**Kick-off: six-axis collaborative arm for noodle stations**

Our customer rents noodle stations to canteens and food courts. The stations change sites often, untrained staff work beside them, and a dead unit earns nothing. They need a six-axis collaborative arm on a short pedestal, with a two-finger gripper and a suction pick-up. Plan for 400 a year. It is a middle-priced product: cost counts, but so do repairs.

**Work**
- 3 kg at the tool flange, tool included, anywhere within reach.
- Reach at least 550 mm from the shoulder axis to the tool flange's centre.
- Shoulder axis at least 280 mm above the counter, to clear pan rims.
- Every joint turns at least 135° each way from the upright arm, at up to 160°/s.
- Grip anything up to 80 mm wide, with at least 15 N a side.
- Lift 0.5 kg film-lidded packs by suction.
- Show its state by light, and speak and listen to staff.

**Fit**
- Pedestal within a 170 mm square of counter, hoses aside. It stays with the station's frame; the arm lifts off.
- Arm's foot: four M6 on a 120 mm circle, as on the customer's other mounts.
- Tool face to ISO 9409-1-50-4-M6.
- Whole unit, pedestal included, no more than 16 kg.
- The station gives 48 V (12 A, or 20 A for a second; 200 W average) and 0.8 bar of vacuum through a 6 mm hose.

**Conditions**
- Steam, splashes and a daily wipe with detergent; air up to 40 °C; 12 hours a day.
- Works without a fence, to ISO 10218-1. On a power cut it must neither sag nor drop what the fingers hold.
- A technician with hand tools must be able to change one joint's drive without opening another drive.

Processes and suppliers are open.

# The design

**What the shoulder has to hold**

For the brief's load, the worst case is the arm held straight out with 3 kg on the flange. I set 280 mm from shoulder to elbow, 260 mm to the first wrist axis and 98 mm on to the tool axis, 638 mm in all. The tool face lies 89 mm along the tool axis, so turned outward it stands 540 + √(98² + 89²) = 672 mm out. There the payload alone asks 3 × 9.81 × 0.672 = 19.8 N m of the shoulder, J2. With the links and their drives I estimate 48 to 52 N m, depending on the wrist's pose, and about 25 N m at the elbow, J3.

At J4 the flange's centre lies at most √(98² + 89²) = 132 mm from the axis, so 3 kg there asks 3.9 N m. The pads sit further out. Two kilograms held about 280 mm from J4 ask 5.5 N m, and gripper and wrist bring that to roughly 9 N m. So I need two sizes of joint: about 50 N m for J1 to J3 and 10 N m for J4 to J6.

**An elbow that folds past itself**

With both links in one plane, two 50 mm tubes folded to 135° overlap until 25 / sin 22.5° = 65 mm from the pivot, which is outside the joint's 45.5 mm radius. They would need cut-away necks just where the bending is high. I put the links side by side instead, with 38 mm between the tubes, and the elbow turns 150°. The price is twist in the tubes and a wider arm.

The tubes are 6063 extrusion, 50 × 46 × 2.5 mm. The shoulder's 52 N m bends the upper one to only about 10 MPa. The wall is set by the M3 countersunk screws at its ends, whose heads take 1.9 mm of it. Epoxy fills the 0.3 mm of play between each tube and its 16 mm spigot.

**One cartridge per joint**

Rental repairs decide the joint's form. I could build gears and motor straight into each casting, which saves a few rings, but then a gear change means a bench and a stripped link. I make each drive a self-contained cartridge. Two rims lie side by side, one fixed and one turning, and the neighbouring housings slide over them with 0.04 mm of play. Each lip has a Ø3 clocking pin and a ring of M3 screws: twelve on the large joints, six on the small. At 107 N m, twelve screws on an 82 mm rim carry 107 / 0.041 / 12 = 217 N each. A silicone band, moulded 2.1% under size, covers both rows and keeps splashes out.

For the gear I weigh a planetary set against a strain wave set. Five arc minutes of backlash at J2 is 0.9 mm at 638 mm, and a hollow two-stage planetary is long. I take strain wave sets, size 20 and size 14, with a crossed roller bearing at each output.

- **J1 and J2:** 100:1, rated 52 N m, peak 107. At 70% efficiency the motor gives 52 / (100 × 0.70) = 0.74 N m; the 70 × 20 motor lasts at 0.8. J1 carries no weight about its axis, only acceleration and the arm's tilt, and shares J2's parts.
- **J3:** the long motor would put the drive board's outer face 70.8 mm from the split, and the elbow housing ends at 66 mm. So J3 has a 10 mm stack and 160:1. At 65% it needs 0.50 N m for the full 52, exactly its lasting torque, but the arm asks only half of that.
- **J4 to J6:** 100:1, rated 10 N m, peak 36. The motor needs 0.14 N m and lasts at 0.25.

At 180°/s the motors run at 3,000 rpm, and J3's at 4,800.

The flexspline bolts to its hub through a friction-coated steel ring: 36 kN × 0.4 × 11.5 mm = 165 N m, above the 107 N m peak. Dowels back it up. On J1 the output flange also carries the whole arm's tilt into six M4 countersunk screws. I make its plate 5.5 mm, which leaves 3.3 mm under the heads' cones.

Spring-applied brakes hold 1.2 × 100 = 120 N m at J1 and J2, and 30 N m at the wrist.

**Castings, covers and the foot**

Eight housings come from five patterns: the elbow housing serves three times, the wrist housing twice. At 400 to 1,200 a year of each, die-casting tools are hard to repay, and milling hollow tees from solid wastes most of the block. I choose sand-cast A356, machined only at lips, seats and holes. Round drive parts are turned from 6061, the hubs from 7075 for their threads and the output flanges of J1 to J3 from 7075 for long life, the motor shafts from hardened 42CrMo4. Flat parts are laser cut. Caps and lids are moulded PC-ABS that snap onto foam gaskets, with a notch for a blade.

The foot flares to Ø142 mm for the 120 mm bolt circle. The pedestal is 304 tube, 150 mm square and 100 mm high, which puts the shoulder at 316 mm. Column and cap also hold the light board, loudspeaker and microphone.

**Wires inside, vacuum outside**

Thirteen cores make a 5.1 mm bundle, which runs from board to board through an 8.2 mm bore in each joint. The 6 mm hose cannot share that bore, and a bore for both would enlarge every shaft and bearing. The hose therefore runs outside in spiral wrap, tied to the links. It can snag, and it narrows the usable travel. A caught loop could pull a hot pan over, so the slack must be held in against the arm in every pose, by something light, since J2 has no margin. Still to be worked out are the length that each joint takes up over its travel and what draws the rest in, and that needs a trial on the arm.

Each harness is gripped at the board and clipped at the output, so the plugs feel no twist. The free length twists by up to about 940° a metre, which needs fine strands and a life test.

**Fingers and cup**

Parallelogram fingers keep the pads parallel. A lead screw pulls a yoke through 16 mm, each finger travels 46 mm, and the pads open to 90 mm. With 150 N on the screw, the lowest pad force is at the shut end: 75 × 13.3 / 47.3 = 21 N before friction. An air gripper would need compressed air that the station lacks, and the fine screw holds without power.

The suction stem stands square to the gripper, so a turn of the wrist swaps tools. Its Ø35 cup is rated at 32 N against the pack's 5 N.

**Putting it together**

Motor and gear group are built apart, and the splines are meshed in plain view. The wave generator is then turned in by the shaft's tail, before brake, encoders and board go on. The arm grows outward: cartridge, screws, next housing, band. Plugs are reached under the caps, and J1's under the foot's floor once the arm is off its pedestal. To change a drive, I unplug it and its lead to the next board, peel the band, undo two rows of screws and draw the cartridge.

**Check against the brief**

- Payload 3 kg at the flange: to be tested. I estimate J2 at up to 52 of its 52 N m, so there is no margin. The gripper leaves 2 kg at the pads; 3 kg there, outstretched, would overload J2 and J4. Even the 2 kg ask 2 × 9.81 × 0.82 = 16.1 N m of J2, and the gripper's own kilogram at least 6.6: 22.7 in place of 19.8. That can make 55 N m or more, so J2 needs a larger drive, or the buyer must agree to less load far out, which is still to be asked.
- Reach: met, 638 mm out with the tool pointing down, for 550 asked. Shoulder height: met, 316 mm for 280.
- Travel: met on the bare arm, 150° at J3 and 175° elsewhere. With hose, pedestal and counter it is less; whether the 135° asked is left has to be worked out with the hose's slack, and tested at the station.
- Speed: met by the drives, 180°/s for 160; how much of it the safety limits leave is to be measured. J3's gear must average under 3,500 rpm, or 131°/s.
- Grip: width met, 90 mm for 80; force 21 N before friction for 15, to be tested.
- Suction: met on the cup's rating, 32 N for 5; its seal on a soft film lid is to be tested. The stem is weak: a side knock of about 16 N at the cup bends it for good, so it needs a thicker tube.
- Light and voice: the hardware is there; hearing staff over kitchen noise is to be tested.
- Pedestal 150 mm square for 170, foot with four M6 on 120 mm, tool face with four M6 on 50 mm: met.
- Mass: I budgeted 12.6 kg, but the pieces add up to about 14.4 kg. Still under 16 kg; to be weighed.
- Supply: the joints cannot all run at rated torque together, so the controller must plan within 12 A. The 200 W average is to be tested.
- Steam, detergent and 12-hour days: to be tested. J2 holding full load should warm its housings by about 23 K, which in 40 °C air makes 63 °C. That is too hot for a resting hand, so it needs a heat run and a temperature limit in the controller.
- Holding on a power cut: met on paper by brakes and screw; to be tested. J3's brake is worth 1.2 × 160 = 192 N m, more than the friction ring's 165, so a hard stop can slip it. J3 needs a brake under 165 / 160 = 1.03 N m, and hard stops there need a test. The large brakes also top the gear's 107 N m peak, so its limit for single shocks has to be checked.
- ISO 10218-1: missed, and still to be tested. Contact is sensed from motor current. That reacts only after the blow, and at 180°/s the outstretched flange does π × 0.672 = 2.1 m/s, so the controller needs safety-rated limits on speed and force, set from contact measurements; they will cost pace. Still to be worked out are their values for each link, and a second channel to watch them, since one drive board alone reads each joint's current. The hose's loose slack counts against working without a fence too.
- Drive change: met by the layout, but to be tried in the wrist, where a lead's plugs must pass the next drive while it stays in its housing.
- Cost: not costed; a middle price isn't shown until the parts are quoted.

Two more weak spots remain. J1's output flange should see about 90 MPa at its worst screw hole in normal motion. In 6061 I allow 96 MPa for long life, only 96 / 90 = 1.07 times as much, and if the flange breaks, the arm falls. So this flange, and the same part at J2 and J3, is 7075-T6 like the hubs, at a higher price: that lasts at about 159 MPa, and 159 / 90 = 1.8. It still needs a fatigue test. The coated ring's friction of 0.4 needs a slip test.

**Open points**

The model that follows doesn't have these yet, and all hold up its release:
- the limits on speed and force
- the hold on the hose's slack
- a larger drive for J2, or the buyer's answer on its load
- a weaker brake for J3
- a thicker suction stem
- the temperature limit for the housings

design.py (build123d, millimetres) builds the pieces and their assembly, and ends with product, the parts list, where each made piece names the folder of its shop programs. Its other words: bodies: what moves as one, the first standing still; joins: how the copies of a body hold; joints: a tree, each at 0 in the pose drawn; flexible: thin and springy; stops: copies that meet at the end of a range; loops: pins that close a linkage; couples: gears, screws, belts and cables; cables: drawn only; order: each copy with the way it comes from, and how far; show: about six seconds of the product at work; stands: false if it is held, hung or bolted down; mounted: what a wall, door or bench holds; yearly: how many are made in a year; spec: the ratings, loads, sizes and flows of such a product; drives: what moves each axis; tools: tool points with their payload; unit: two parts of one bought reducer or screw; tolerances: datums, sizes and fits that matter, by piece. Part 1 of 4:

FILE: design.py
"""Six-axis collaborative arm of a noodle station: 3 kg payload, two-finger gripper, suction stem and pedestal."""

import functools
import math
from dataclasses import dataclass, replace

from build123d import *


# ---- Axes
SHOULDER_HEIGHT = 216  # mounting face to J2
UPPER_ARM = 280  # J2 to J3
FOREARM = 260  # J3 to J4
WRIST_OFFSET = 126  # J1 to J5, along J4
WRIST_SPLIT = 49  # from the crossing of two wrist axes to each split; J4 to J6 is twice this
FLANGE_REACH = 89  # J5 to the face of the tool flange
BASE_SPLIT = 112  # mounting face to the split of J1
SHOULDER_SPLIT = 64.5  # J1 to the splits of J2 and J3
POSE = (-3, -34, 125, -7, -51, -3)  # J1 to J6, from the arm stretched upright
TRAVEL = (175, 175, 150, 175, 175, 175)  # each way from there
JOINT_SPEED = 180

# ---- Fits
PLAY = 0.04  # on the diameter of slip fits and bonded seats
PILOT = 0.01  # on the diameter of what centres the gear, the rear flange and the encoder rings, H6/h5
RIM_PLAY = 0.04  # of a cartridge in its housing, H7/g6
BAND_STRETCH = 0.021  # the silicone bands are moulded this much under their lips
PRESS = 0.02  # of steel pins in reamed holes
NIP = 0.12  # the crossed rollers' outer rings stand proud of their seats by more than their width tolerance of 0/-0.1, so their retainers always clamp them
SHIM_T = 0.5  # behind each inner ring; chosen in steps of 0.01, so that the ring lies 0 to 0.01 over the hub's face
FOAM_SQUEEZE = 1 / 3
FLATS_PLAY = 0.1  # across the motor shaft's flats, which only drive; its round seats centre
CUP_DOWEL_PLAY = 0.1  # in the flexspline and the inner retainer, so that the pilot alone centres the gear
FRICTION_COAT = 5  # microns of nickel with diamond grit on the inner retainers; friction 0.4 or more
DOWEL_POSITION = 0.02  # zone of the pilots and the dowel holes on both faces of an output hub, and of their mates
LEAD_IN = 0.4
EDGE_BREAK = 0.4  # of cut edges that a hand meets
SPLIT_GAP = 0.5  # each side of a joint's split
CLEARANCE = {2: 2.4, 2.5: 2.9, 3: 3.4, 4: 4.5, 5: 5.5, 6: 6.6, 8: 8.4}
PITCH = {2: 0.4, 2.5: 0.45, 3: 0.5, 4: 0.7, 5: 0.8, 6: 1, 8: 1.25}
SUNK = 0.2  # countersunk heads below the surface

# ---- Pedestal and base
PEDESTAL_SIDE, PEDESTAL_WALL, PEDESTAL_CORNER = 150, 2, 4
PEDESTAL_HEIGHT = 100
PEDESTAL_TOP, PEDESTAL_HOLE = 7, 80
FOOT_D, WAIST_D = 142, 92
FOOT_TURN = (118, 35)  # diameter and height at which the flare turns from convex to concave
WAIST_Z = 76
BASE_WALL = 4
BASE_PCD, BASE_HOLE, POCKET_D, POCKET_CORNER, POCKET_FLOOR = 120, 6.5, 16, 3, 17
BASE_BOSS_D = 25
DOWEL_D, DOWEL_PCD, DOWEL_ANGLE, DOWEL_DEPTH = 5, 128, 7, 6
DOWEL_HOLE, DOWEL_SLOT = DOWEL_D + 0.02, 7  # the base has one hole and one radial slot
FLOOR_D, FLOOR_T, FLOOR_RECESS, FLOOR_PCD = 109, 2, 4.5, 102
FLOOR_RIM_BORE, FLOOR_RIM_T, FLOOR_SEAT_D, FLOOR_GASKET_W, FLOOR_FOAM = 88, 9, 97, 3, 1.5  # the rim that the floor seals on
FLOOR_SEAT_Z = FLOOR_RECESS + FLOOR_FOAM * (1 - FOAM_SQUEEZE)
SOCKET_D = 20  # M20 x 1 panel socket

# ---- Housings, links and caps
WALL = 3.3  # castings
COLUMN_TOP_D, COLUMN_TOP = 95, 283 - BASE_SPLIT
COLUMN_BRANCH = SHOULDER_HEIGHT - BASE_SPLIT
COLUMN_ROOT_D = 88  # the branch, on the axis of J1
BLEND = 6
VENTS, VENT_PITCH, VENT_W, VENT_H, VENT_Z = 11, 3.3, 1.5, 10, 155
MIC_D, MIC_Z = 3, 145
SPEAKER_W, SPEAKER_H, SPEAKER_T, SPEAKER_Z, SPEAKER_FACE = 40, 20, 8, 152, 37  # its face is measured from J1
SADDLE_RIM, SADDLE_WINDOW = 2, (36, 18)
TUBE_W, TUBE_H, TUBE_WALL, TUBE_CORNER = 50, 46, 2.5, 9  # across and along the joint axes
COLLAR_T, COLLAR_W, COLLAR_GRIP = 1, 11, 0.4  # grey bands over the tubes' screws, moulded under size
NECK_W, NECK_H, NECK_CORNER = TUBE_W + 2 * COLLAR_T, TUBE_H + 2 * COLLAR_T, TUBE_CORNER + COLLAR_T
SPIGOT_L, SPIGOT_WALL, SPIGOT_PLAY = 16, 4.5, 0.3  # epoxy fills the play in the tube's raw bore
SPIGOT_INSET = COLLAR_T + TUBE_WALL + SPIGOT_PLAY / 2
TUBE_SCREW_AT, TUBE_SCREW_PITCH = 6, 16
ELBOW_L, ELBOW_NECK, ELBOW_THROAT = 66, 50, 12
TUBE_OFFSET = ELBOW_L - NECK_H / 2  # split to the middle of a tube
FOREARM_NECK = 86
FOREARM_STEP = WRIST_OFFSET - WRIST_SPLIT - SHOULDER_SPLIT  # split of J3 to split of J4
FOREARM_BARREL = 99  # split of J4 to the cap's seam
WRIST_BARREL = 92  # split of J5 or J6 to the cap's seam
WRIST_END_D, WRIST_ROOT_D = 70, 68
UPPER_TUBE_L = UPPER_ARM - 2 * ELBOW_NECK
FORE_TUBE_L = FOREARM - ELBOW_NECK - FOREARM_NECK
CAP_WALL, CAP_PLAY = 1.8, 0.1
HOOKS, HOOK_W, HOOK_T, BARB, BARB_H, BARB_LEAD = 4, 6, 1, 0.35, 0.5, 1.6  # of every cover
PRY_W, PRY_H, PRY_ANGLE = 6, 1, 135  # a notch between two hooks takes the blade that lifts a cover
GASKET_W, CAP_FOAM, WIPER_FOAM = 1.6, 1.5, 1.5  # foam rings as cut
RIM_H, RIM_WALL = 3.8, 2.2  # the rim that centres a cap
CATCH_TOP, CATCH_Z, CATCH_ROOM = -0.3, -2.5, -7.5  # the ledge inside it that the hooks catch, from the seam
WRIST_CAP_H, WRIST_CAP_EDGE, WRIST_CAP_CROWN = 7, 3.5, 1.5
COLUMN_CAP_H, COLUMN_CAP_SKIRT = 12, 4
LENS_D, LENS_T, LENS_LEDGE = 64, 1.5, 2
LID_D, LID_HOLE, LID_CROWN, LID_EDGE, LID_CATCH, LID_RIM = 70, 64, 2.5, 1.5, 6.5, 8
LID_SEAT = round(LID_EDGE + CAP_FOAM * (1 - FOAM_SQUEEZE), 1)
LIGHT_BOARD_D, LIGHT_PCD, LIGHT_BOARD_Z = 78, 70, 1.5

# ---- Inside of every joint
LIP_SCREW, LIP_SCREW_L, LEDGE, RIM_EDGE = 3, 8, 0.9, 0.3  # each rim stops on a ledge in its lip
CLOCK_PIN_D, CLOCK_PIN_L = 3, 5  # through each lip, into a slot of the rim
CLOCK_RELIEF, CLOCK_WAY, CLOCK_FLARE = 4, 5, 2.5  # the pin's way widens from the rear flange to the housing, and narrows only inside the rim
SHAFT_D, SHAFT_BORE, SHAFT_SHOULDER, SEAL_TRACK = 17, 10.5, 19.5, 16.9  # the front bearing passes freely over the seal's track
JOURNAL_D = SHAFT_D + 0.01
ROTOR_LAND, SHAFT_WAIST_CORNER = 5, 2  # a long rotor sits on two lands, and the shaft is waisted between them
WAVE_BORE, DISC_BORE, SHAFT_FLATS, SHAFT_END_D = 15, 16, 14.2, 14
NOSE_PITCH, NOSE_RUN_OUT, NOSE_SHORT = 1, 1.5, 0.3  # M14 x 1; the wave generator's seat is shorter than its hub
NOSE_NUT_D, NOSE_NUT_FLATS, NOSE_NUT_H = 19, 17, 8
BEARING_OD, BEARING_W, BEARING_SPLIT, BALLS_OD, BALL_D = 26, 5, 19.9, 23.9, 2.4  # 6803
SPRING_OD, SPRING_BORE, SPRING_T, SPRING_H, SPRING_WAVES = 25.6, 21.4, 0.5, 1.4, 3  # wave washer as fitted; it is 2.2 high when free
SEAL_OD, SEAL_W, SEAL_STOP, SEAL_PRESS, TUBE_SEAL_OD = 23, 3, 1, 0.15, 15
WIRE_TUBE_D, WIRE_TUBE_BORE, WIRE_TUBE_SEAT = 10, 8.2, 12  # from tube 10.2 x 1
WIRE_TUBE_GROUND = WIRE_TUBE_D - 0.02  # f7
HARNESS_D, HARNESS_NIP = 5.1, 0.3  # thirteen loose cores; the grip in the board and the clip on the output flange are so much tighter
HARNESS_HELD = HARNESS_D - HARNESS_NIP
GRIP_NOSE_D, GRIP_NOSE_L, GRIP_FLANGE_D, GRIP_FLANGE_T, GRIP_CONE = 7.4, 5, 11.5, 0.8, 1
GRIP_SLIT, GRIP_SQUEEZE = 0.8, 0.3  # the board's hole shuts the grip's slit
CLIP_W, CLIP_T, CLIP_BEND, CLIP_REACH, CLIP_SCREW = 10, 1.2, 1, 10, 3  # P-clip of 3/16 inch; from its screw to the harness
CLIP_LEGS, CLIP_AXIS_H = 2 * CLIP_T + 0.02, CLIP_T + HARNESS_HELD / 2
HUB_WAY, HUB_BUSH_L = 8, 8
BUSH_OD, BUSH_L, BUSH_BORE = 12, 10, 10.02  # ISO 3547: 9.99 to 10.06 once pressed in
BUSH_SET_BACK = 5  # from the shaft's tail, so that its press fit leaves the thin seat of the encoder ring true
MOTOR_WALL, REAR_T, REAR_SPIGOT, WINDING_GAP = 4.5, 4, 1.5, 1
REAR_SCREWS, REAR_THREAD, REAR_LAND, BEARING_BOSS_D = 4, 6.5, 10, 30
STUD_RELIEF_D, STUD_RELIEF_DEPTH = 4, 2  # in the small motor housing's end, for the studs of the standoffs
CUP_BOSS_T, CLAMP_RING_T, SPLINE_LIP = 2.5, 1.5, 2
SPLINE_COLLAR_H, SPLINE_COLLAR_FALL = 1.5, 1  # on J1 to J3 the collar round the circular spline slopes away under the turning lip screws
WAVE_HUB_D, WAVE_HUB_H = 22, 2
BRAKE_H, BRAKE_BORE, BRAKE_COIL = 14, 21, 8
BRAKE_DISC_AT, BRAKE_DISC_T, DISC_HUB_L, DISC_FLOAT = 10, 2, 5, 1.5  # the flats run on past the disc's hub, so the shaft never pushes it
CODE_RING_T, CODE_GAP, CODE_WEB, CODE_LIP, CODE_SCREW = 1.5, 0.5, 3, 0.5, 2
MOTOR_RING_D, OUTPUT_RING_D, OUTPUT_RING_HUB = 34, 24, 16
STACK_H, READER_T, BOARD_GAP = 20, 1, 3.7  # rear flange to the encoder reader, and on to the drive board
BOARD_D, BOARD_T, BOARD_HOLE, BOARD_PCD, BOARD_SCREW_HOLE = 56, 1.6, 10, 48, 2.7
BOARD_FLAT = 24.5  # the leads pass the boards at three flats
BOARD_HOLE_FLATS = 9  # they keep the grip from turning
LEAD_HOLE = 4  # motor leads through the rear flange
HEAT_PAD_X, HEAT_PAD_W, HEAT_PAD_T = (8.5, 23.5), 15, 2  # under the MOSFETs and shunts of J1 to J3, as fitted
HEAT_PLATE_T, HEAT_BAR_X, HEAT_NOTCH_X, HEAT_NOTCH_W = 1.2, 21.5, 27.5, 12
HEAT_POST_D, HEAT_POST_PCD, HEAT_POST_ANGLE = 8, 65, 27
HEAT_POST_L = STACK_H + READER_T + BOARD_GAP - HEAT_PAD_T - HEAT_PLATE_T


@dataclass(frozen=True)
class Size:
    """One size of joint. z runs along its axis toward the output, from the split in the middle of the band."""

    name: str
    d: float  # housings and band
    band_w: float
    lip_d: float  # under the band
    rim_d: float  # bore of the lips
    lip_screws: int
    lip_screw_z: float
    gear: int  # strain wave frame size
    ratio: int
    spline_z: float  # seat of the circular spline
    spline_d: float
    spline_w: float
    spline_pcd: float
    spline_bolts: int
    cup_l: float
    boss_d: float
    boss_pcd: float
    pilot_d: float
    hub_screw: float  # and the dowels between these screws
    cup_dowel_l: float
    flange_dowel_l: float
    hub_d: float
    hub_pcd: float
    clip_angle: float  # of the harness's clip round the output flange
    roller_bore: float  # crossed roller bearing
    roller_od: float
    roller_w: float
    shoulder_d: float  # inside of the shoulders of its outer ring
    inner_ring_t: float
    outer_ring_t: float
    bell_bore: float
    bell_t: float
    stator_d: float
    stack: float
    winding: float  # end winding, each side
    air_gap_d: float
    rotor_bore: float
    brake_d: float
    brake_pcd: float
    rated: float  # N m at the output
    peak: float

    cup_d = property(lambda s: s.gear * 2.54)
    spline_top = property(lambda s: s.spline_z + s.spline_w)
    collar_top = property(lambda s: s.spline_top + SPLINE_COLLAR_H)
    cup_top = property(lambda s: s.spline_top + s.cup_l)
    roller_z = property(lambda s: s.cup_top + s.inner_ring_t)
    roller_top = property(lambda s: s.roller_z + s.roller_w)
    roller_pcd = property(lambda s: (s.roller_bore + s.roller_od) / 2)
    race_d = property(lambda s: s.roller_pcd - 2.5)  # outside of the shoulders of the inner ring
    bolt_z = property(lambda s: s.roller_top + s.outer_ring_t)
    hub_top = property(lambda s: s.bolt_z + 3.5)
    hub_foot = property(lambda s: s.cup_top - CUP_BOSS_T + 0.3)
    cup_dowel_depth = property(lambda s: s.cup_dowel_l + 1 - CUP_BOSS_T - s.inner_ring_t)
    bell_top = property(lambda s: s.hub_top + s.bell_t)
    floor_z = property(lambda s: s.spline_z - MOTOR_WALL)
    stack_top = property(lambda s: s.floor_z - WINDING_GAP - s.winding)
    stack_z = property(lambda s: s.stack_top - s.stack)
    waist_l = property(lambda s: max(s.stack - 2 * ROTOR_LAND, 0))
    motor_end = property(lambda s: s.stack_z - s.winding - WINDING_GAP)
    stator_seat = property(lambda s: s.stator_d + 0.05)
    rear_z = property(lambda s: s.motor_end - REAR_T)
    rear_d = property(lambda s: s.stator_d + 10)
    rear_pcd = property(lambda s: s.stator_d + 5)
    front_bearing_z = property(lambda s: s.spline_z - SEAL_STOP - SEAL_W - BEARING_W)
    rear_bearing_z = property(lambda s: s.rear_z + 1 + SPRING_H)
    wave_z = property(lambda s: s.spline_z + SPLIT_GAP)
    wave_top = property(lambda s: s.spline_top + WAVE_HUB_H)
    nose = property(lambda s: s.wave_top + NOSE_NUT_H - SEAL_W - NOSE_SHORT)
    shaft_end = property(lambda s: s.rear_z - BRAKE_H - CODE_GAP - CODE_WEB)
    tube_end = property(lambda s: s.shaft_end - CODE_GAP - CODE_RING_T - CODE_WEB)
    tube_l = property(lambda s: s.hub_foot + WIRE_TUBE_SEAT - s.tube_end)
    reader_z = property(lambda s: s.rear_z - STACK_H)
    board_z = property(lambda s: s.reader_z - READER_T - BOARD_GAP)
    lead_r = property(lambda s: s.brake_d / 2 + LEAD_HOLE / 2)
    ledge_d = property(lambda s: s.rim_d - 2 * LEDGE)
    bore_depth = property(lambda s: s.band_w / 2 + 6)
    slot_floor = property(lambda s: s.lip_d / 2 - CLOCK_PIN_L - 2 * SUNK)
    rim_tap = property(lambda s: LIP_SCREW_L + SUNK - (s.lip_d - s.rim_d) / 2 + 1.6 * PITCH[LIP_SCREW])
    rim_on_motor = property(lambda s: s.spline_top > 0)  # else the gear housing carries the fixed rim
    posts_on_brake = property(lambda s: s.brake_d > BOARD_PCD)  # else the standoffs stand on the rear flange


# J1 and J2, and J4 to J6
LARGE = Size("Large", d=91, band_w=25, lip_d=88, rim_d=82, lip_screws=12, lip_screw_z=7.2,
             gear=20, ratio=100, spline_z=-4, spline_d=70, spline_w=7.5, spline_pcd=62, spline_bolts=12, cup_l=21,
             boss_d=32, boss_pcd=23, pilot_d=16, hub_screw=4, cup_dowel_l=12, flange_dowel_l=12, hub_d=46, hub_pcd=38, clip_angle=65,
             roller_bore=30, roller_od=55, roller_w=10, shoulder_d=48, inner_ring_t=3, outer_ring_t=4, bell_bore=71, bell_t=5.5,
             stator_d=70, stack=20, winding=5, air_gap_d=51, rotor_bore=40, brake_d=56, brake_pcd=50, rated=52, peak=107)
SMALL = Size("Small", d=78, band_w=18, lip_d=75.6, rim_d=70, lip_screws=6, lip_screw_z=4.4,
             gear=14, ratio=100, spline_z=-31.5, spline_d=54, spline_w=6, spline_pcd=48, spline_bolts=6, cup_l=18,
             boss_d=25, boss_pcd=18.5, pilot_d=12, hub_screw=3, cup_dowel_l=10, flange_dowel_l=8, hub_d=36, hub_pcd=30, clip_angle=300,
             roller_bore=25, roller_od=41, roller_w=8, shoulder_d=38, inner_ring_t=1.5, outer_ring_t=2, bell_bore=59, bell_t=3.5,
             stator_d=50, stack=8, winding=4, air_gap_d=35, rotor_bore=26, brake_d=40, brake_pcd=35, rated=10, peak=36)
# J3 is the large joint with a short motor, which fits under the elbow's lid, and a higher ratio for the same torque
ELBOW = replace(LARGE, name="Elbow", stack=10, ratio=160)
HUB_SCREWS, HUB_DOWELS = 6, 3

# ---- Sockets of the boards: the way that a mouth faces, its place along and across that way, and whether it is under the board
# The two inlets are plugged with the cartridge in its housing, so they stand well back from the wall.
DRIVE_SOCKETS = {"motor": (0, 23.5, 0), "power in": (120, 16, -5), "bus in": (120, 14, 11.7), "power out": (60, -14.7, 0), "bus out": (90, -6.6, -9.1),
                 "brake": (240, 23.5, -9, True), "encoder": (240, 23.5, -1, True), "light": (240, 23.5, 8, True)}
TOOL_SOCKETS = {"power in": (0, -8, 0), "bus in": (255, -9.5, 0), "button": (30, 22, 0), "tool": (-50, 21.5, 0)}
LIGHT_SOCKETS = {"light": (-8, -22), "voice": (8, -22)}  # x and y; these face down
LEAD_ANGLE = 120  # of the motor's leads round the joint

# ---- Tool flange, ISO 9409-1-50-4-M6
FLANGE_L = FLANGE_REACH - WRIST_SPLIT
FLANGE_END_D, FLANGE_FLOOR = 75, 9
ISO_SPIGOT_D, ISO_SPIGOT_L, ISO_RECESS_D, ISO_RECESS_L, ISO_PCD, ISO_PIN = 63, 6.5, 31.5, 6.2, 50, 6
PORT_Z, PORT_D, PORT_FLAT, PORT_SPOT = 21, 8, 37, 12
PORT_ANGLES = (0, 80)  # teach button and tool socket
TOOL_BOARD_D, TOOL_BOARD_PCD, TOOL_POST, TOOL_POST_ANGLE = 48, 40, 5, 30

# ---- Gripper; z from the flange's face, the fingers open along y
GRIP_D, GRIP_BORE, GRIP_L, GRIP_FLOOR = 70, 64, 61, 7
GRIP_MOUTH, GRIP_RAMP = 65, (50, 51.5)  # the O-ring passes the screw holes in the wider mouth, and a ramp leads it into the bore
HEAD_T, HEAD_END, HEAD_CORNER = 32, 128, 20
HEAD_BACK, HEAD_STEP, HEAD_SCREW_Z, HEAD_PLAY, HEAD_BOSS_H = 45, 52, 55, 0.1, 1.8
HEAD_SHOULDER, HEAD_SLOT, SLOT_FLOOR = 66, 18.4, 88
PIN_D, LINK_T, LINK_W, LINK_L = 4, 3, 8, 48
RUN_HOLE, TIGHT_HOLE = PIN_D + 0.05, PIN_D - 0.05
OUTER_PIVOT, INNER_PIVOT = (26, 101), (14, 119)
OPEN_ANGLE, SHUT_ANGLE = 52, -10  # of the links from z
CRANK_SWING = (OPEN_ANGLE - SHUT_ANGLE) / 2
YOKE_TRAVEL = 16
CRANK_L = YOKE_TRAVEL / 2 / math.sin(math.radians(CRANK_SWING))
FINGER_T, FINGER_W, FINGER_L = 12, 6, 39
FINGER_X = -1.1  # middle of the tip from the finger's inner pin; the pads press on each other before the yoke lands
PAD_WALL, PAD_L, PAD_GRIP = 2.3, 30, 0.5
LINK_PIN_L, KNURL_L = 18, 2.5
YOKE_HALF, YOKE_BACK, YOKE_FRONT, YOKE_ROOT = 16, 5, 8, 9.5
NUT_D, NUT_PITCH, NUT_L, NUT_FLATS, SCREW_D, SCREW_L = 8, 0.75, 10, 10, 5, 40  # Tr5 x 1
RAM_D, RAM_L, RAM_SPIGOT_D, RAM_SPIGOT_L, RAM_HOLLOW, RAM_THREAD = 12, 34, 8, 8, 28, 7
RAM_GUIDE, SCRAPER_OD = RAM_D + 0.05, 16
SCRAPER_SEAT = SCRAPER_OD - 0.2  # it stays tight when steam warms the acetal
O_RING_Z, O_RING_CORD, O_RING_GROOVE, O_RING_ROOT = 48, 1.5, 2, 61.6  # 61 x 1.5, behind the head's screws
BREATHER_W, BREATHER_DEPTH, BREATHER_REACH = 3, 1, 28.5  # from behind the ram into the barrel
STEPPER_SIDE, STEPPER_L, STEPPER_PILOT, STEPPER_HOLES = 35, 32, 22, 26  # NEMA 14
MOTOR_PLATE_D, MOTOR_PLATE_T, MOTOR_PLATE_PCD, PLATE_THREAD = 56, 4, 48, 9
STEPPER_FACE = HEAD_BACK - MOTOR_PLATE_T
GRIP_CABLE_Z, GRIP_PIN_DEPTH = 20, 4.2

# ---- Suction stem
STRAP_Z, STRAP_W, STRAP_T, STRAP_ROLL, STRAP_BOLT_AT, STRAP_BOLT_PITCH = 46, 28, 0.8, 12, 44, 14
STRAP_GRIP = 0.3  # under the barrel's diameter
BRACKET_T, BRACKET_END = 3, 16
STEM_AT = (69, 76)  # out from J6, and forward of the flange
STEM_D, STEM_WALL, STEM_L, STEM_TOP, STEM_THREAD = 5, 1.2, 146, 14, 6
STEM_BUSH_D, STEM_BUSH_L, STEM_BUSH_FLATS, STEM_COLLAR_D, STEM_COLLAR_H, STEM_RUN_OUT, BRAZE_GAP = 8, 8, 10, 12, 4, 2, 0.1
CUP_D, CUP_NECK_D = 35, 21

UP = (Align.CENTER, Align.CENTER, Align.MIN)
DOWN = (Align.CENTER, Align.CENTER, Align.MAX)
FLIP = Rot(180, 0, 0)


# ======== Sketches and patterns

def half_section(*corners, plane=Plane.XZ):
    """Half section of a round piece from corners (diameter, z) or (diameter, z, chamfer)."""
    spots, points = [Vector(c[0] / 2, c[1]) for c in corners], []
    for k, (corner, here) in enumerate(zip(corners, spots)):
        neighbours = (spots[k - 1], spots[(k + 1) % len(spots)])
        points += [here + (p - here).normalized() * corner[2] for p in neighbours] if len(corner) > 2 else [here]
    with BuildSketch(plane) as section:
        with BuildLine():
            Polyline(*points, close=True)
        make_face()
    return section.sketch


def round_part(*corners):
    with BuildPart() as part:
        revolve(half_section(*corners), Axis.Z)
    return part.part


def ring_section(bore, outside, z0, z1):
    return half_section((bore, z0), (outside, z0), (outside, z1), (bore, z1))


def neck_section(x, z, inset=0.0):
    """The rounded rectangle of a link, across x."""
    with BuildSketch(Plane.YZ.offset(x)) as section:
        with Locations((0, z)):
            RectangleRounded(NECK_W - 2 * inset, NECK_H - 2 * inset, max(NECK_CORNER - inset, 4))
    return section.sketch


def branch_plane(z):
    """For half sections about a branch that leaves along +x at height z."""
    return Plane((0, 0, z), x_dir=(0, 0, 1), z_dir=(0, 1, 0))


def branch_axis(z):
    return Axis((0, 0, z), (1, 0, 0))


def bolt_circle(pcd, count, z=0.0, start=0.0):
    return [Rot(0, 0, start + 360 * k / count) * Pos(pcd / 2, 0, z) for k in range(count)]


def radial_circle(d, count, z):
    """Places round a barrel, z pointing outward, half a step off the x axis."""
    return [place * Rot(0, 90, 0) for place in bolt_circle(d, count, z, 180 / count)]


def lip_screws(s, side):
    """Heads of the screws under a band: side -1 in the fixed rim, 1 in the output flange."""
    return radial_circle(s.lip_d - 2 * SUNK, s.lip_screws, side * s.lip_screw_z)


def clock_pin(s):
    """Outer end of the pin in a lip."""
    return Pos(s.lip_d / 2 - SUNK, 0, -s.lip_screw_z) * Rot(0, 90, 0)


def tube_screws(x, z=0.0):
    """Heads of the four screws at one end of a tube that runs along x."""
    return [Pos(x, side * (TUBE_W / 2 - SUNK), z + row * TUBE_SCREW_PITCH / 2) * Rot(-90 * side, 0, 0) for side in (1, -1) for row in (1, -1)]


@functools.cache
def countersink(d, depth):
    """Clearance hole for an ISO 10642 screw, from the top of its head."""
    head, hole = 2.24 * d, CLEARANCE[d]
    with BuildPart() as tool:
        revolve(half_section((0, 1), (head + 2, 1), (hole, (hole - head) / 2), (hole, -depth), (0, -depth)), Axis.Z)
    return tool.part


def lip_section(s, plane=Plane.XZ):
    """The lip under a band, behind the split."""
    return half_section((0, -SPLIT_GAP), (s.lip_d, -SPLIT_GAP), (s.lip_d, -s.band_w / 2), (0, -s.band_w / 2), plane=plane)


@functools.cache
def lip(s):
    with BuildPart() as part:
        revolve(lip_section(s), Axis.Z)
    return part.part


@functools.cache
def lip_cuts(s):
    """A lip's bore, with its lead-in, the ledge that the rim stops on, the pin's hole and the ring of countersunk holes."""
    with BuildPart() as cuts:
        revolve(half_section((0, 0), (s.rim_d + 2 * (LEAD_IN + SPLIT_GAP), 0), (s.rim_d, -SPLIT_GAP - LEAD_IN), (s.rim_d, -s.band_w / 2),
                             (s.ledge_d, -s.band_w / 2), (s.ledge_d, -s.bore_depth), (0, -s.bore_depth)), Axis.Z)
        with Locations(*lip_screws(s, -1)):
            add(countersink(LIP_SCREW, 4))
        with Locations(clock_pin(s)):
            Cylinder((CLOCK_PIN_D - PRESS) / 2, 2 * CLOCK_PIN_L)
    return cuts.part


def throat(s, split=0.0, way=1):
    """Corners of the cored room at a lip: narrow where it is bored, then widening to the wall."""
    steps = ((0, 0), (s.rim_d - 3, 0), (s.rim_d - 3, s.band_w / 2 + 2), (s.d - 2 * WALL - 1, s.bore_depth - 0.5))
    return [(d, split - way * depth) for d, depth in steps]


def rim_d(d):
    """Outside of the rim under a cap of diameter d."""
    return d - 2 * (CAP_WALL + CAP_PLAY)


def rim_bore(d):
    return rim_d(d) - 2 * RIM_WALL


def catch_bore(d):
    return rim_bore(d) - 2 * (BARB + CAP_PLAY)


def cap_throat(d, seam, way):
    """Corners of the cored room under a cap's seam; way points out of the housing."""
    steps = ((d - 2 * WALL - 0.2, -8), (catch_bore(d) - 3, -3), (catch_bore(d) - 3, RIM_H), (0, RIM_H))
    return [(size, seam + way * height) for size, height in steps]


@functools.cache
def cap_rim(d):
    """The rim that centres a cap, standing on the seam."""
    return round_part((0, 0), (rim_d(d), 0), (rim_d(d), RIM_H, LEAD_IN), (0, RIM_H))


@functools.cache
def cap_rim_cuts(d):
    """Its bore, with the ledge that the cap's hooks catch."""
    bore, catch = rim_bore(d), catch_bore(d)
    return round_part((0, RIM_H), (bore, RIM_H), (bore, CATCH_TOP), (catch, CATCH_TOP), (catch, CATCH_Z), (bore + LEAD_IN, CATCH_Z), (bore + LEAD_IN, CATCH_ROOM), (0, CATCH_ROOM))


# ======== Pedestal and base

def dowel_places(z=0.0):
    return bolt_circle(DOWEL_PCD, 2, z, DOWEL_ANGLE)


def dowel_slot():
    with BuildSketch() as slot:
        with Locations(dowel_places()[1]):
            SlotOverall(DOWEL_SLOT, DOWEL_HOLE)
    return slot.sketch


def make_pedestal_tube():
    """Open below: the cable and a hand come up through it from the cabinet."""
    with BuildPart() as tube:
        with BuildSketch():
            RectangleRounded(PEDESTAL_SIDE, PEDESTAL_SIDE, PEDESTAL_CORNER)
            offset(amount=-PEDESTAL_WALL, mode=Mode.SUBTRACT)
        extrude(amount=PEDESTAL_HEIGHT - PEDESTAL_TOP)
    return tube.part


def make_pedestal_top():
    with BuildPart() as plate:
        with BuildSketch():
            RectangleRounded(PEDESTAL_SIDE, PEDESTAL_SIDE, PEDESTAL_CORNER, rotation=45)
            Circle(PEDESTAL_HOLE / 2, mode=Mode.SUBTRACT)
        extrude(amount=PEDESTAL_TOP)
        chamfer(plate.edges().group_by(Axis.Z)[-1], EDGE_BREAK)
        with Locations(*bolt_circle(BASE_PCD, 4)):
            Hole(6 / 2)
        with Locations(*dowel_places()):
            Hole((DOWEL_D - PRESS) / 2)
    return plate.part


def flare_section(inset, neck):
    """The bell of the base, inset from its outside, closed by the corners of its neck."""
    foot, turn, waist = (FOOT_D / 2 - inset, 0), (FOOT_TURN[0] / 2 - inset, FOOT_TURN[1]), (WAIST_D / 2 - inset, WAIST_Z)
    with BuildSketch(Plane.XZ) as section:
        with BuildLine():
            belly = TangentArc(foot, turn, tangent=(-math.tan(math.radians(3)), 1))
            TangentArc(turn, waist, tangent=belly % 1)
            Polyline(waist, *[(d / 2, z) for d, z in neck], (0, 0), foot)
        make_face()
    return section.sketch


@functools.cache
def base_room():
    """The inside of the base as cast, with a boss behind each bolt pocket and a rim all round for the floor."""
    neck = ((LARGE.rim_d + 1.2, BASE_SPLIT - LARGE.bore_depth - 1), (LARGE.rim_d - 3, BASE_SPLIT - LARGE.band_w / 2 - 2), (LARGE.rim_d - 3.4, BASE_SPLIT + 3), (0, BASE_SPLIT + 3))
    with BuildPart() as room:
        revolve(flare_section(BASE_WALL, neck), Axis.Z)
        with Locations(*bolt_circle(BASE_PCD, 4)):
            Cone(BASE_BOSS_D / 2, BASE_BOSS_D / 2 + 2, WAIST_Z, align=UP, mode=Mode.SUBTRACT)
        revolve(ring_section(FLOOR_RIM_BORE, FOOT_D, 0, FLOOR_RIM_T), Axis.Z, mode=Mode.SUBTRACT)
        fillet(room.edges().filter_by_position(Axis.Z, FLOOR_RIM_T - 0.01, FLOOR_RIM_T + 0.01).filter_by(lambda e: not e.is_closed), 2)
    return room.part


def make_base():
    shoulder = BASE_SPLIT - LARGE.band_w / 2
    with BuildPart() as pocket:
        Cylinder(POCKET_D / 2, WAIST_Z, align=UP)
        fillet(pocket.edges().sort_by(Axis.Z)[0], POCKET_CORNER)
    with BuildPart() as base:
        revolve(flare_section(0, ((LARGE.d, shoulder), (0, shoulder))), Axis.Z)
        with Locations((0, 0, BASE_SPLIT)):
            add(lip(LARGE))
            add(lip_cuts(LARGE), mode=Mode.SUBTRACT)
        add(base_room(), mode=Mode.SUBTRACT)
        with Locations(*bolt_circle(BASE_PCD, 4, POCKET_FLOOR)):
            add(pocket.part, mode=Mode.SUBTRACT)
            Hole(BASE_HOLE / 2)
        Cylinder(FLOOR_D / 2 + 0.25, FLOOR_RECESS, align=UP, mode=Mode.SUBTRACT)
        Cylinder(FLOOR_SEAT_D / 2, FLOOR_SEAT_Z, align=UP, mode=Mode.SUBTRACT)
        with Locations(*bolt_circle(FLOOR_PCD, 4, FLOOR_RECESS)):
            Cylinder(3 / 2, 8, align=UP, mode=Mode.SUBTRACT)
        with Locations(dowel_places()[0]):
            Cylinder(DOWEL_HOLE / 2, DOWEL_DEPTH, align=UP, mode=Mode.SUBTRACT)
        extrude(dowel_slot(), DOWEL_DEPTH, mode=Mode.SUBTRACT)
    return base.part


def make_base_floor():
    return flat_ring(SOCKET_D + 0.4, FLOOR_D, FLOOR_T, FLOOR_PCD, 4, CLEARANCE[3])


def flat_ring(bore, outside, thickness, pcd, count, hole):
    with BuildPart() as ring:
        with BuildSketch():
            Circle(outside / 2)
            Circle(bore / 2, mode=Mode.SUBTRACT)
            with PolarLocations(pcd / 2, count):
                Circle(hole / 2, mode=Mode.SUBTRACT)
        extrude(amount=thickness)
    return ring.part


# ======== Cast housings. Each has its origin on a joint's split and its neck or branch along +x.

def seam_edges(part):
    """Where a branch meets its barrel."""
    return part.edges().filter_by(GeomType.BSPLINE)


COLUMN_LIPS = (FLIP, Pos(SHOULDER_SPLIT, 0, COLUMN_BRANCH) * Rot(0, 90, 0))
WRIST_LIPS = (Location(), Pos(WRIST_SPLIT, 0, -WRIST_SPLIT) * Rot(0, 90, 0) * Rot(0, 0, 180))


def tee_skin(s, band_z, seam_z, seam_d, branch_z, split, root_d):
    """A tapered barrel from its band to its cap, blended into a branch that ends at a second band."""
    reach, spare = split - s.band_w / 2, math.copysign(3 * BLEND, seam_z - band_z)
    barrel = lambda z: (s.d + (seam_d - s.d) * (z - band_z) / (seam_z - band_z), z)
    branch = lambda x: (root_d + (s.d - root_d) * x / reach, x)
    with BuildPart() as skin:
        revolve(half_section((0, band_z - spare), barrel(band_z - spare), barrel(seam_z + spare), (0, seam_z + spare)), Axis.Z)
        revolve(half_section((0, 0), branch(0), branch(reach + abs(spare)), (0, reach + abs(spare)), plane=branch_plane(branch_z)), branch_axis(branch_z))
        fillet(seam_edges(skin), BLEND)
        with Locations((reach, 0, (band_z + seam_z) / 2)):
            Box(2 * s.d, 2 * s.d, abs(seam_z - band_z), align=(Align.MAX, Align.CENTER, Align.CENTER), mode=Mode.INTERSECT)
    return skin.part


@functools.cache
def column_skin():
    return tee_skin(LARGE, LARGE.band_w / 2, COLUMN_TOP, COLUMN_TOP_D, COLUMN_BRANCH, SHOULDER_SPLIT, COLUMN_ROOT_D)


@functools.cache
def column_room():
    with BuildPart() as room:
        revolve(half_section(*throat(LARGE, way=-1), *cap_throat(COLUMN_TOP_D, COLUMN_TOP, 1)), Axis.Z)
        revolve(half_section(*throat(LARGE, SHOULDER_SPLIT), (COLUMN_ROOT_D - 2 * WALL, 0), (0, 0), plane=branch_plane(COLUMN_BRANCH)), branch_axis(COLUMN_BRANCH))
    return room.part


def vent_places():
    """The loudspeaker's slots, in a row across the column's front."""
    return [(VENT_PITCH * (k - (VENTS - 1) / 2), VENT_Z) for k in range(VENTS)]


def make_column():
    with BuildPart() as column:
        add(column_skin())
        with Locations(*COLUMN_LIPS):
            add(lip(LARGE))
            add(lip_cuts(LARGE), mode=Mode.SUBTRACT)
        with Locations((0, 0, COLUMN_TOP)):
            add(cap_rim(COLUMN_TOP_D))
            add(cap_rim_cuts(COLUMN_TOP_D), mode=Mode.SUBTRACT)
        add(column_room(), mode=Mode.SUBTRACT)
        with BuildSketch(Plane.XZ):
            with Locations(*vent_places()):
                SlotOverall(VENT_H, VENT_W, rotation=90)
            with Locations((0, MIC_Z)):
                Circle(MIC_D / 2)
        extrude(amount=COLUMN_TOP_D, mode=Mode.SUBTRACT)
    return column.part


SPEAKER_PLANE = Plane((0, -SPEAKER_FACE, SPEAKER_Z), x_dir=(1, 0, 0), z_dir=(0, -1, 0))


def make_speaker_saddle():
    """Bedded in sealant on the column's bore round the slots, it gives the loudspeaker a flat pocket.."""
    with BuildPart() as saddle:
        with BuildSketch(SPEAKER_PLANE.offset(-SADDLE_RIM)):
            Rectangle(SPEAKER_W + 2 * SADDLE_RIM, SPEAKER_H + 2 * SADDLE_RIM)
        extrude(amount=COLUMN_TOP_D / 2 - SPEAKER_FACE)
        add(column_room(), mode=Mode.INTERSECT)
        with BuildSketch(SPEAKER_PLANE):
            Rectangle(SPEAKER_W + 0.5, SPEAKER_H + 0.5)
        extrude(amount=-SADDLE_RIM, mode=Mode.SUBTRACT)
        with BuildSketch(SPEAKER_PLANE):
            RectangleRounded(*SADDLE_WINDOW, 1)
        extrude(amount=SPEAKER_FACE, mode=Mode.SUBTRACT)
    return saddle.part


def keyhole(inset, length):
    """The round end of a link and its neck, with the tube's corner radius carried all round."""
    with BuildPart() as body:
        with BuildSketch(Plane.XY.offset(-TUBE_OFFSET)) as outline:
            Circle(LARGE.d / 2 - inset)
            Rectangle(length, NECK_W - 2 * inset, align=(Align.MIN, Align.CENTER))
            fillet(outline.vertices().filter_by(lambda v: 0 < v.X < length - 1 and abs(v.Y) > 1), ELBOW_THROAT + inset)
        extrude(amount=NECK_H / 2 - inset, both=True)
        fillet(body.edges().filter_by(Plane.XY).filter_by(lambda e: e.center().X < length - 0.01), NECK_CORNER - inset)
    return body.part


@functools.cache
def elbow_skin():
    with BuildPart() as skin:
        add(keyhole(0, ELBOW_NECK))
        with Locations((0, 0, -LARGE.band_w / 2)):
            Cylinder(LARGE.d / 2, TUBE_OFFSET - LARGE.band_w / 2, align=DOWN)
    return skin.part


def neck_room(neck, z):
    """The way from a barrel through its neck and spigot."""
    bore = SPIGOT_INSET + SPIGOT_WALL
    with BuildPart() as room:
        loft([neck_section(0, z, WALL + 0.2), neck_section(neck - 10, z, WALL + 0.2), neck_section(neck - 3, z, bore), neck_section(neck + SPIGOT_L, z, bore)], ruled=True)
    return room.part


@functools.cache
def elbow_room():
    inside, end = LARGE.d - 2 * WALL, LID_RIM - ELBOW_L
    with BuildPart() as room:
        revolve(half_section(*throat(LARGE), (inside, end + 2), (inside - 8, end - 3), (LID_HOLE + 10, end - 3), (LID_HOLE + 4, end), (LID_HOLE - 3, end), (LID_HOLE - 3, -ELBOW_L), (0, -ELBOW_L)), Axis.Z)
        with BuildPart(mode=Mode.PRIVATE) as neck:
            add(neck_room(ELBOW_NECK, -TUBE_OFFSET))
            Cylinder(LID_HOLE / 2 + 5.5, 2 * ELBOW_L, mode=Mode.SUBTRACT)
        add(neck.part)
    return room.part


def make_elbow_housing():
    """Both ends of the upper arm and the upper end of the forearm."""
    with BuildPart() as housing:
        add(elbow_skin())
        add(lip(LARGE))
        extrude(neck_section(ELBOW_NECK, -TUBE_OFFSET, SPIGOT_INSET), SPIGOT_L)
        add(lip_cuts(LARGE), mode=Mode.SUBTRACT)
        add(elbow_room(), mode=Mode.SUBTRACT)
        with Locations((0, 0, -ELBOW_L)):
            add(round_part((0, 0), (LID_D, 0), (LID_D, LID_SEAT), (LID_HOLE, LID_SEAT), (LID_HOLE, LID_CATCH), (LID_D + 2, LID_CATCH), (LID_D + 2, LID_RIM + 0.5), (0, LID_RIM + 0.5)), mode=Mode.SUBTRACT)
            Box(LARGE.d, PRY_W, LID_SEAT, align=(Align.MAX, Align.CENTER, Align.MIN), mode=Mode.SUBTRACT)  # leads a blade under the lid's rim
        with Locations(*tube_screws(ELBOW_NECK + TUBE_SCREW_AT, -TUBE_OFFSET)):
            Cylinder(3 / 2, 10, align=DOWN, mode=Mode.SUBTRACT)
    return housing.part


FOREARM_NECK_Z = -TUBE_OFFSET - FOREARM_STEP


@functools.cache
def forearm_skin():
    with BuildPart() as skin:
        revolve(half_section((0, -SMALL.band_w / 2), (SMALL.d, -SMALL.band_w / 2), (WRIST_END_D, -FOREARM_BARREL), (0, -FOREARM_BARREL)), Axis.Z)
        extrude(neck_section(0, FOREARM_NECK_Z), FOREARM_NECK)
        fillet(skin.edges(Select.NEW), BLEND)
    return skin.part


@functools.cache
def forearm_room():
    with BuildPart() as room:
        revolve(half_section(*throat(SMALL), *cap_throat(WRIST_END_D, -FOREARM_BARREL, -1)), Axis.Z)
        add(neck_room(FOREARM_NECK, FOREARM_NECK_Z))
    return room.part


def make_forearm_housing():
    """The lower end of the forearm, which holds J4."""
    with BuildPart() as housing:
        add(forearm_skin())
        add(lip(SMALL))
        extrude(neck_section(FOREARM_NECK, FOREARM_NECK_Z, SPIGOT_INSET), SPIGOT_L)
        add(lip_cuts(SMALL), mode=Mode.SUBTRACT)
        with Locations(Pos(0, 0, -FOREARM_BARREL) * FLIP):
            add(cap_rim(WRIST_END_D))
            add(cap_rim_cuts(WRIST_END_D), mode=Mode.SUBTRACT)
        add(forearm_room(), mode=Mode.SUBTRACT)
        with Locations(*tube_screws(FOREARM_NECK + TUBE_SCREW_AT, FOREARM_NECK_Z)):
            Cylinder(3 / 2, 10, align=DOWN, mode=Mode.SUBTRACT)
    return housing.part


@functools.cache
def wrist_skin():
    return tee_skin(SMALL, -SMALL.band_w / 2, -WRIST_BARREL, WRIST_END_D, -WRIST_SPLIT, WRIST_SPLIT, WRIST_ROOT_D)

@functools.cache
def wrist_room():
    with BuildPart() as room:
        revolve(half_section(*throat(SMALL), *cap_throat(WRIST_END_D, -WRIST_BARREL, -1)), Axis.Z)
        revolve(half_section(*throat(SMALL, WRIST_SPLIT), (WRIST_ROOT_D - 2 * WALL, 0), (0, 0), plane=branch_plane(-WRIST_SPLIT)), branch_axis(-WRIST_SPLIT))
    return room.part


def make_wrist_housing():
    """Holds J5 or J6; its branch sits on the output of the joint before."""
    with BuildPart() as housing:
        add(wrist_skin())
        with Locations(*WRIST_LIPS):
            add(lip(SMALL))
            add(lip_cuts(SMALL), mode=Mode.SUBTRACT)
        with Locations(Pos(0, 0, -WRIST_BARREL) * FLIP):
            add(cap_rim(WRIST_END_D))
            add(cap_rim_cuts(WRIST_END_D), mode=Mode.SUBTRACT)
        add(wrist_room(), mode=Mode.SUBTRACT)
    return housing.part


# ======== Tubes, bands and caps

def link_screws(length):
    return tube_screws(TUBE_SCREW_AT) + tube_screws(length - TUBE_SCREW_AT)


def link_tube(length):
    with BuildPart() as tube:
        extrude(neck_section(0, 0, COLLAR_T), length)
        extrude(neck_section(0, 0, COLLAR_T + TUBE_WALL), length, mode=Mode.SUBTRACT)
        with Locations(*link_screws(length)):
            add(countersink(3, 4), mode=Mode.SUBTRACT)
    return tube.part


def make_upper_arm_tube():
    return link_tube(UPPER_TUBE_L)


def make_forearm_tube():
    return link_tube(FORE_TUBE_L)


def make_tube_band():
    with BuildPart() as band:
        extrude(neck_section(0, 0), COLLAR_W)
        extrude(neck_section(0, 0, COLLAR_T + COLLAR_GRIP), COLLAR_W, mode=Mode.SUBTRACT)
    return band.part


def joint_band(s):
    """Grips the fixed lip, and lets the turning one slide under a sealing edge that keeps water from the screws."""
    half, free, tight = s.band_w / 2, s.lip_d + 0.5, round(s.lip_d * (1 - BAND_STRETCH), 1)
    end, edge = half - 0.3, s.lip_d - 0.4
    return round_part((tight, -half), (s.d, -half), (s.d, end), (edge, end), (edge, end - 0.3), (free, end - 1.2), (free, 0), (tight, -2))


def make_large_band():
    return joint_band(LARGE)


def make_small_band():
    return joint_band(SMALL)


def sleeve(bore, outside, z0, z1):
    with BuildPart() as part:
        revolve(ring_section(bore, outside, z0, z1), Axis.Z)
    return part.part


def wiper(s):
    """Closes the split under the band: it sticks to the fixed lip, and the turning lip squeezes it.."""
    return sleeve(s.rim_d + 2 * LEAD_IN, s.lip_d - LEAD_IN, 0, WIPER_FOAM)


def make_large_wiper():
    return wiper(LARGE)


def make_small_wiper():
    return wiper(SMALL)


def gasket(bore, thickness):
    return sleeve(bore, bore + 2 * GASKET_W, 0, thickness)


def make_wrist_gasket():
    return gasket(rim_bore(WRIST_END_D), CAP_FOAM)


def make_column_gasket():
    return gasket(rim_bore(COLUMN_TOP_D), CAP_FOAM)


def make_lid_gasket():
    return gasket(LID_HOLE + LEAD_IN, CAP_FOAM)


def make_floor_gasket():
    outside = FLOOR_SEAT_D - 1
    return sleeve(outside - 2 * FLOOR_GASKET_W, outside, 0, FLOOR_FOAM)


def hooks(bore, catch, crown, shank=None):
    """Four free arms that hang from a cover's crown and catch behind a bore. Two have square backs; the two beside the notch slope at
    45 degrees, and let go under a blade. Above the height shank an arm is as thick as its barb, so that the mould's core draws."""
    neck, tip, foot = bore - 2 * CAP_PLAY, bore + 2 * BARB, catch - BARB_H - BARB_LEAD
    inner, draft = neck - 2 * HOOK_T, 2 * math.tan(math.radians(0.6))
    root = ((neck, crown),) if shank is None else ((neck, shank), (tip, shank), (tip + draft * (crown - shank), crown))
    square, sloped = ((tip, catch), (neck, catch)), ((tip, catch - BARB), (neck, catch + CAP_PLAY))
    with BuildPart() as part:
        for place, back in zip(bolt_circle(0, HOOKS), (square, sloped, sloped, square)):
            with BuildPart(mode=Mode.PRIVATE) as hook:
                revolve(half_section((inner - draft * (crown - catch), crown), (inner + draft * (catch - foot), foot), (neck, foot), (tip, catch - BARB_H), *back, *root), Axis.Z)
                with BuildSketch(Plane.YZ):
                    with Locations((0, (crown + foot) / 2)):
                        Trapezoid(HOOK_W, crown - foot + 2, 89.4, rotation=180)
                extrude(amount=bore, mode=Mode.INTERSECT)
            add(place * hook.part)
    return part.part


def cap_fittings(d, crown):
    """Inside a cap: its hooks, and the land that squeezes the gasket on the rim."""
    inner, land = d - 2 * CAP_WALL, RIM_H + CAP_FOAM * (1 - FOAM_SQUEEZE)
    with BuildPart() as part:
        add(hooks(catch_bore(d), CATCH_Z, crown, shank=0))
        revolve(half_section((rim_bore(d) - 0.4, land), (inner, land), (inner, land + 1), (rim_bore(d) - 0.8, crown)), Axis.Z)
    return part.part


def cap_notch(d):
    with BuildPart() as notch:
        with Locations(*bolt_circle(rim_d(d) - 1, 1, start=PRY_ANGLE)):
            Box(2 * CAP_WALL, PRY_W, PRY_H, align=(Align.MIN, Align.CENTER, Align.MIN))
    return notch.part


def make_wrist_cap():
    r, edge, side = WRIST_END_D / 2, WRIST_CAP_EDGE, WRIST_CAP_H - WRIST_CAP_EDGE
    with BuildPart() as cap:
        with BuildSketch(Plane.XZ):
            with BuildLine():
                for inset in (0, CAP_WALL):
                    corner = JernArc((r - 0.06 - inset, side), (0, 1), edge - inset, 85)
                    TangentArc((0, WRIST_CAP_H + WRIST_CAP_CROWN - inset), corner @ 1, tangent=(1, 0))
                Polyline((r - 0.06, side), (r, 0), (r - CAP_WALL, 0), (r - 0.06 - CAP_WALL, side))
                Line((0, WRIST_CAP_H + WRIST_CAP_CROWN), (0, WRIST_CAP_H + WRIST_CAP_CROWN - CAP_WALL))
            make_face()
        revolve(axis=Axis.Z)
        add(cap_fittings(WRIST_END_D, WRIST_CAP_H - 1))
        add(cap_notch(WRIST_END_D), mode=Mode.SUBTRACT)
    return cap.part


def make_column_cap():
    r, top, skirt, lens = COLUMN_TOP_D / 2, COLUMN_CAP_H, COLUMN_CAP_SKIRT, LENS_D / 2 + 0.15
    outer, inner, seat = r - 0.07, r - 0.07 - CAP_WALL, top - LENS_T
    with BuildPart() as cap:
        with BuildSketch(Plane.XZ):
            with BuildLine():
                corner = JernArc((outer, skirt), (0, 1), 4, 65)
                TangentArc(corner @ 1, (lens, top), tangent=corner % 1)
                hollow = JernArc((inner, skirt), (0, 1), 4 - CAP_WALL, 65)
                TangentArc(hollow @ 1, (lens + 1.5, top - 2.2), tangent=hollow % 1)
                Polyline((lens, top), (lens, seat), (lens - LENS_LEDGE, seat), (lens - LENS_LEDGE, seat - 1.5), (lens + 1.2, seat - 1.5), (lens + 1.5, top - 2.2))
                Polyline((outer, skirt), (r, 0), (r - CAP_WALL, 0), (inner, skirt))
            make_face()
        revolve(axis=Axis.Z)
        add(cap_fittings(COLUMN_TOP_D, skirt + 3.5))
        add(cap_notch(COLUMN_TOP_D), mode=Mode.SUBTRACT)
        with Locations(*bolt_circle(LIGHT_PCD, 3, LIGHT_BOARD_Z + BOARD_T)):  # bosses of the light board
            Cone(2.2, 2.35, 6.8, align=UP)
            Cone(0.88, 0.82, 5.8, align=UP, mode=Mode.SUBTRACT)
    return cap.part


def make_light_lens():
    with BuildPart() as lens:
        Cylinder(LENS_D / 2, LENS_T, align=UP)
    return lens.part


def make_elbow_lid():
    """Snaps into the end of an elbow housing; z points out of it. Its gate, on the rim at +x, goes into the housing's notch."""
    rim, land = LID_D / 2 - CAP_PLAY, LID_HOLE / 2 - HOOK_T / 2
    with BuildPart() as lid:
        with BuildSketch(Plane.XZ):
            with BuildLine():
                TangentArc((0, LID_CROWN), (rim, 0), tangent=(1, 0))
                side = Polyline((rim, 0), (rim, -LID_EDGE), (land, -LID_EDGE), (land, -1.2))
                TangentArc((0, LID_CROWN - CAP_WALL), side @ 1, tangent=(1, 0))
                Line((0, LID_CROWN), (0, LID_CROWN - CAP_WALL))
            make_face()
        revolve(axis=Axis.Z)
        add(hooks(LID_HOLE, -LID_CATCH, -0.5), rotation=(0, 0, -PRY_ANGLE))
    return lid.part


# ======== The joint's own pieces, in the coordinates of Size

def rim_threads(s, side):
    """The tapped holes that a lip's screws go into."""
    with BuildPart() as holes:
        with Locations(*radial_circle(s.rim_d, s.lip_screws, side * s.lip_screw_z)):
            Cylinder(LIP_SCREW / 2, s.rim_tap, align=DOWN)
    return holes.part


def clock_flank(s, side, outer, inner=0.0):
    """Corners (z, y) of one flank of a pin's slot, from so far off the split to so near it; side as for the lip screws."""
    rim, snug = s.band_w / 2, (CLOCK_PIN_D + PLAY) / 2
    return [(side * z, y) for z, y in ((outer, CLOCK_WAY / 2), (rim, CLOCK_WAY / 2), (rim - CLOCK_FLARE, snug), (inner, snug))]


def clock_slot(s, side):
    """Along the outside of a cartridge: a flare leads the pin of a lip into the rim, the only piece that it fits closely."""
    flank = [(y, z) for z, y in clock_flank(s, side, s.d)]
    with BuildPart() as slot:
        with BuildSketch(Plane.YZ.offset(s.slot_floor)):
            with BuildLine():
                Polyline(*flank, *[(-y, z) for y, z in reversed(flank)], close=True)
            make_face()
        extrude(amount=CLOCK_PIN_L, dir=(1, 0, 0))
    return slot.part


def motor_housing(s):
    """Centres the circular spline, and holds the shaft seal, the front bearing and the stator."""
    recess, seat, end = s.spline_d + PILOT, s.stator_seat, s.motor_end - REAR_SPIGOT
    top = -SPLIT_GAP if s.rim_on_motor else s.spline_z + SPLINE_LIP
    front_d, step = (s.rim_d - RIM_PLAY, -s.band_w / 2) if s.rim_on_motor else (s.spline_d + 3, end + REAR_LAND)
    edge = (front_d, step, RIM_EDGE) if s.rim_on_motor else (front_d, step)
    with BuildPart() as housing:
        revolve(half_section((front_d, top, LEAD_IN), edge, (s.rear_d, step), (s.rear_d, end, LEAD_IN), (seat, end, LEAD_IN), (seat, s.stack_top),
                             (s.stator_d - 3, s.stack_top), (s.stator_d - 3, s.floor_z), (BEARING_BOSS_D, s.floor_z), (BEARING_BOSS_D, s.front_bearing_z),
                             (BEARING_OD, s.front_bearing_z, LEAD_IN), (BEARING_OD, s.front_bearing_z + BEARING_W), (SEAL_OD, s.front_bearing_z + BEARING_W),
                             (SEAL_OD, s.spline_z - SEAL_STOP), (SHAFT_D + 2, s.spline_z - SEAL_STOP), (SHAFT_D + 2, s.spline_z),
                             (recess, s.spline_z), (recess, top, LEAD_IN)), Axis.Z)
        with Locations(*bolt_circle(s.spline_pcd, s.spline_bolts, s.spline_z)):
            Cylinder(3 / 2, MOTOR_WALL + 1, align=DOWN, mode=Mode.SUBTRACT)
        with Locations(*rear_screws(s, end)):
            Cylinder(2.5 / 2, REAR_THREAD, align=UP, mode=Mode.SUBTRACT)
        if not s.posts_on_brake:
            with Locations(*posts(end)):
                Cylinder(STUD_RELIEF_D / 2, STUD_RELIEF_DEPTH, align=UP, mode=Mode.SUBTRACT)
        if s.rim_on_motor:
            add(rim_threads(s, -1), mode=Mode.SUBTRACT)
            add(clock_slot(s, -1), mode=Mode.SUBTRACT)
    return housing.part


def rear_screws(s, z):
    return bolt_circle(s.rear_pcd, REAR_SCREWS, z, 45)


def lead_hole(s, z):
    return bolt_circle(2 * s.lead_r, 1, z, LEAD_ANGLE)


def posts(z):
    """Standoffs of the encoder reader and the drive board."""
    return bolt_circle(BOARD_PCD, 3, z, 60)


def heat_posts(z, middle=LEAD_ANGLE):
    """They carry the heat plate, and lead its heat into the rear flange."""
    return [Rot(0, 0, middle + side * HEAT_POST_ANGLE) * Pos(HEAT_POST_PCD / 2, 0, z) for side in (1, -1)]


def rear_taps(s, z):
    return bolt_circle(s.brake_pcd, 3, z) + (heat_posts(z) if s.posts_on_brake else posts(z))


def rear_flange(s):
    """Closes the motor, centred in the stator's seat, and carries the brake and the rear bearing, which a wave washer presses toward the gear."""
    spigot, face, boss_top, shoulder = s.stator_seat - PILOT, s.motor_end - REAR_SPIGOT, s.rear_bearing_z + BEARING_W, s.rear_bearing_z - SPRING_H
    with BuildPart() as flange:
        revolve(half_section((s.rear_d, s.rear_z, LEAD_IN), (s.rear_d, face), (spigot, face), (spigot, s.motor_end, 0.3), (BEARING_BOSS_D, s.motor_end),
                             (BEARING_BOSS_D, boss_top, LEAD_IN), (BEARING_OD, boss_top, LEAD_IN), (BEARING_OD, shoulder),
                             (BRAKE_BORE, shoulder), (BRAKE_BORE, s.rear_z)), Axis.Z)
        with Locations(*rear_screws(s, face)):
            Hole(CLEARANCE[2.5] / 2)
        with Locations(*rear_taps(s, face)):
            Hole(2.5 / 2)
        with Locations(*lead_hole(s, face)):
            Hole(LEAD_HOLE / 2)
        if s.rim_on_motor:
            with Locations((s.slot_floor, 0, s.rear_z)):
                Box(CLOCK_PIN_L, CLOCK_RELIEF, REAR_T, align=(Align.MIN, Align.CENTER, Align.MIN), mode=Mode.SUBTRACT)
    return flange.part


def shaft_flats(s):
    """From and to along z: they drive the wave generator and the brake disc."""
    return (s.wave_z, s.nose), (s.shaft_end, s.rear_z - BRAKE_DISC_AT - BRAKE_DISC_T + DISC_HUB_L + DISC_FLOAT)


def two_flats(flats, z0, z1):
    with BuildPart() as cuts:
        with Locations(*bolt_circle(flats, 2, z0)):
            Box(2, 2 * flats, z1 - z0, align=(Align.MIN, Align.CENTER, Align.MIN))
    return cuts.part
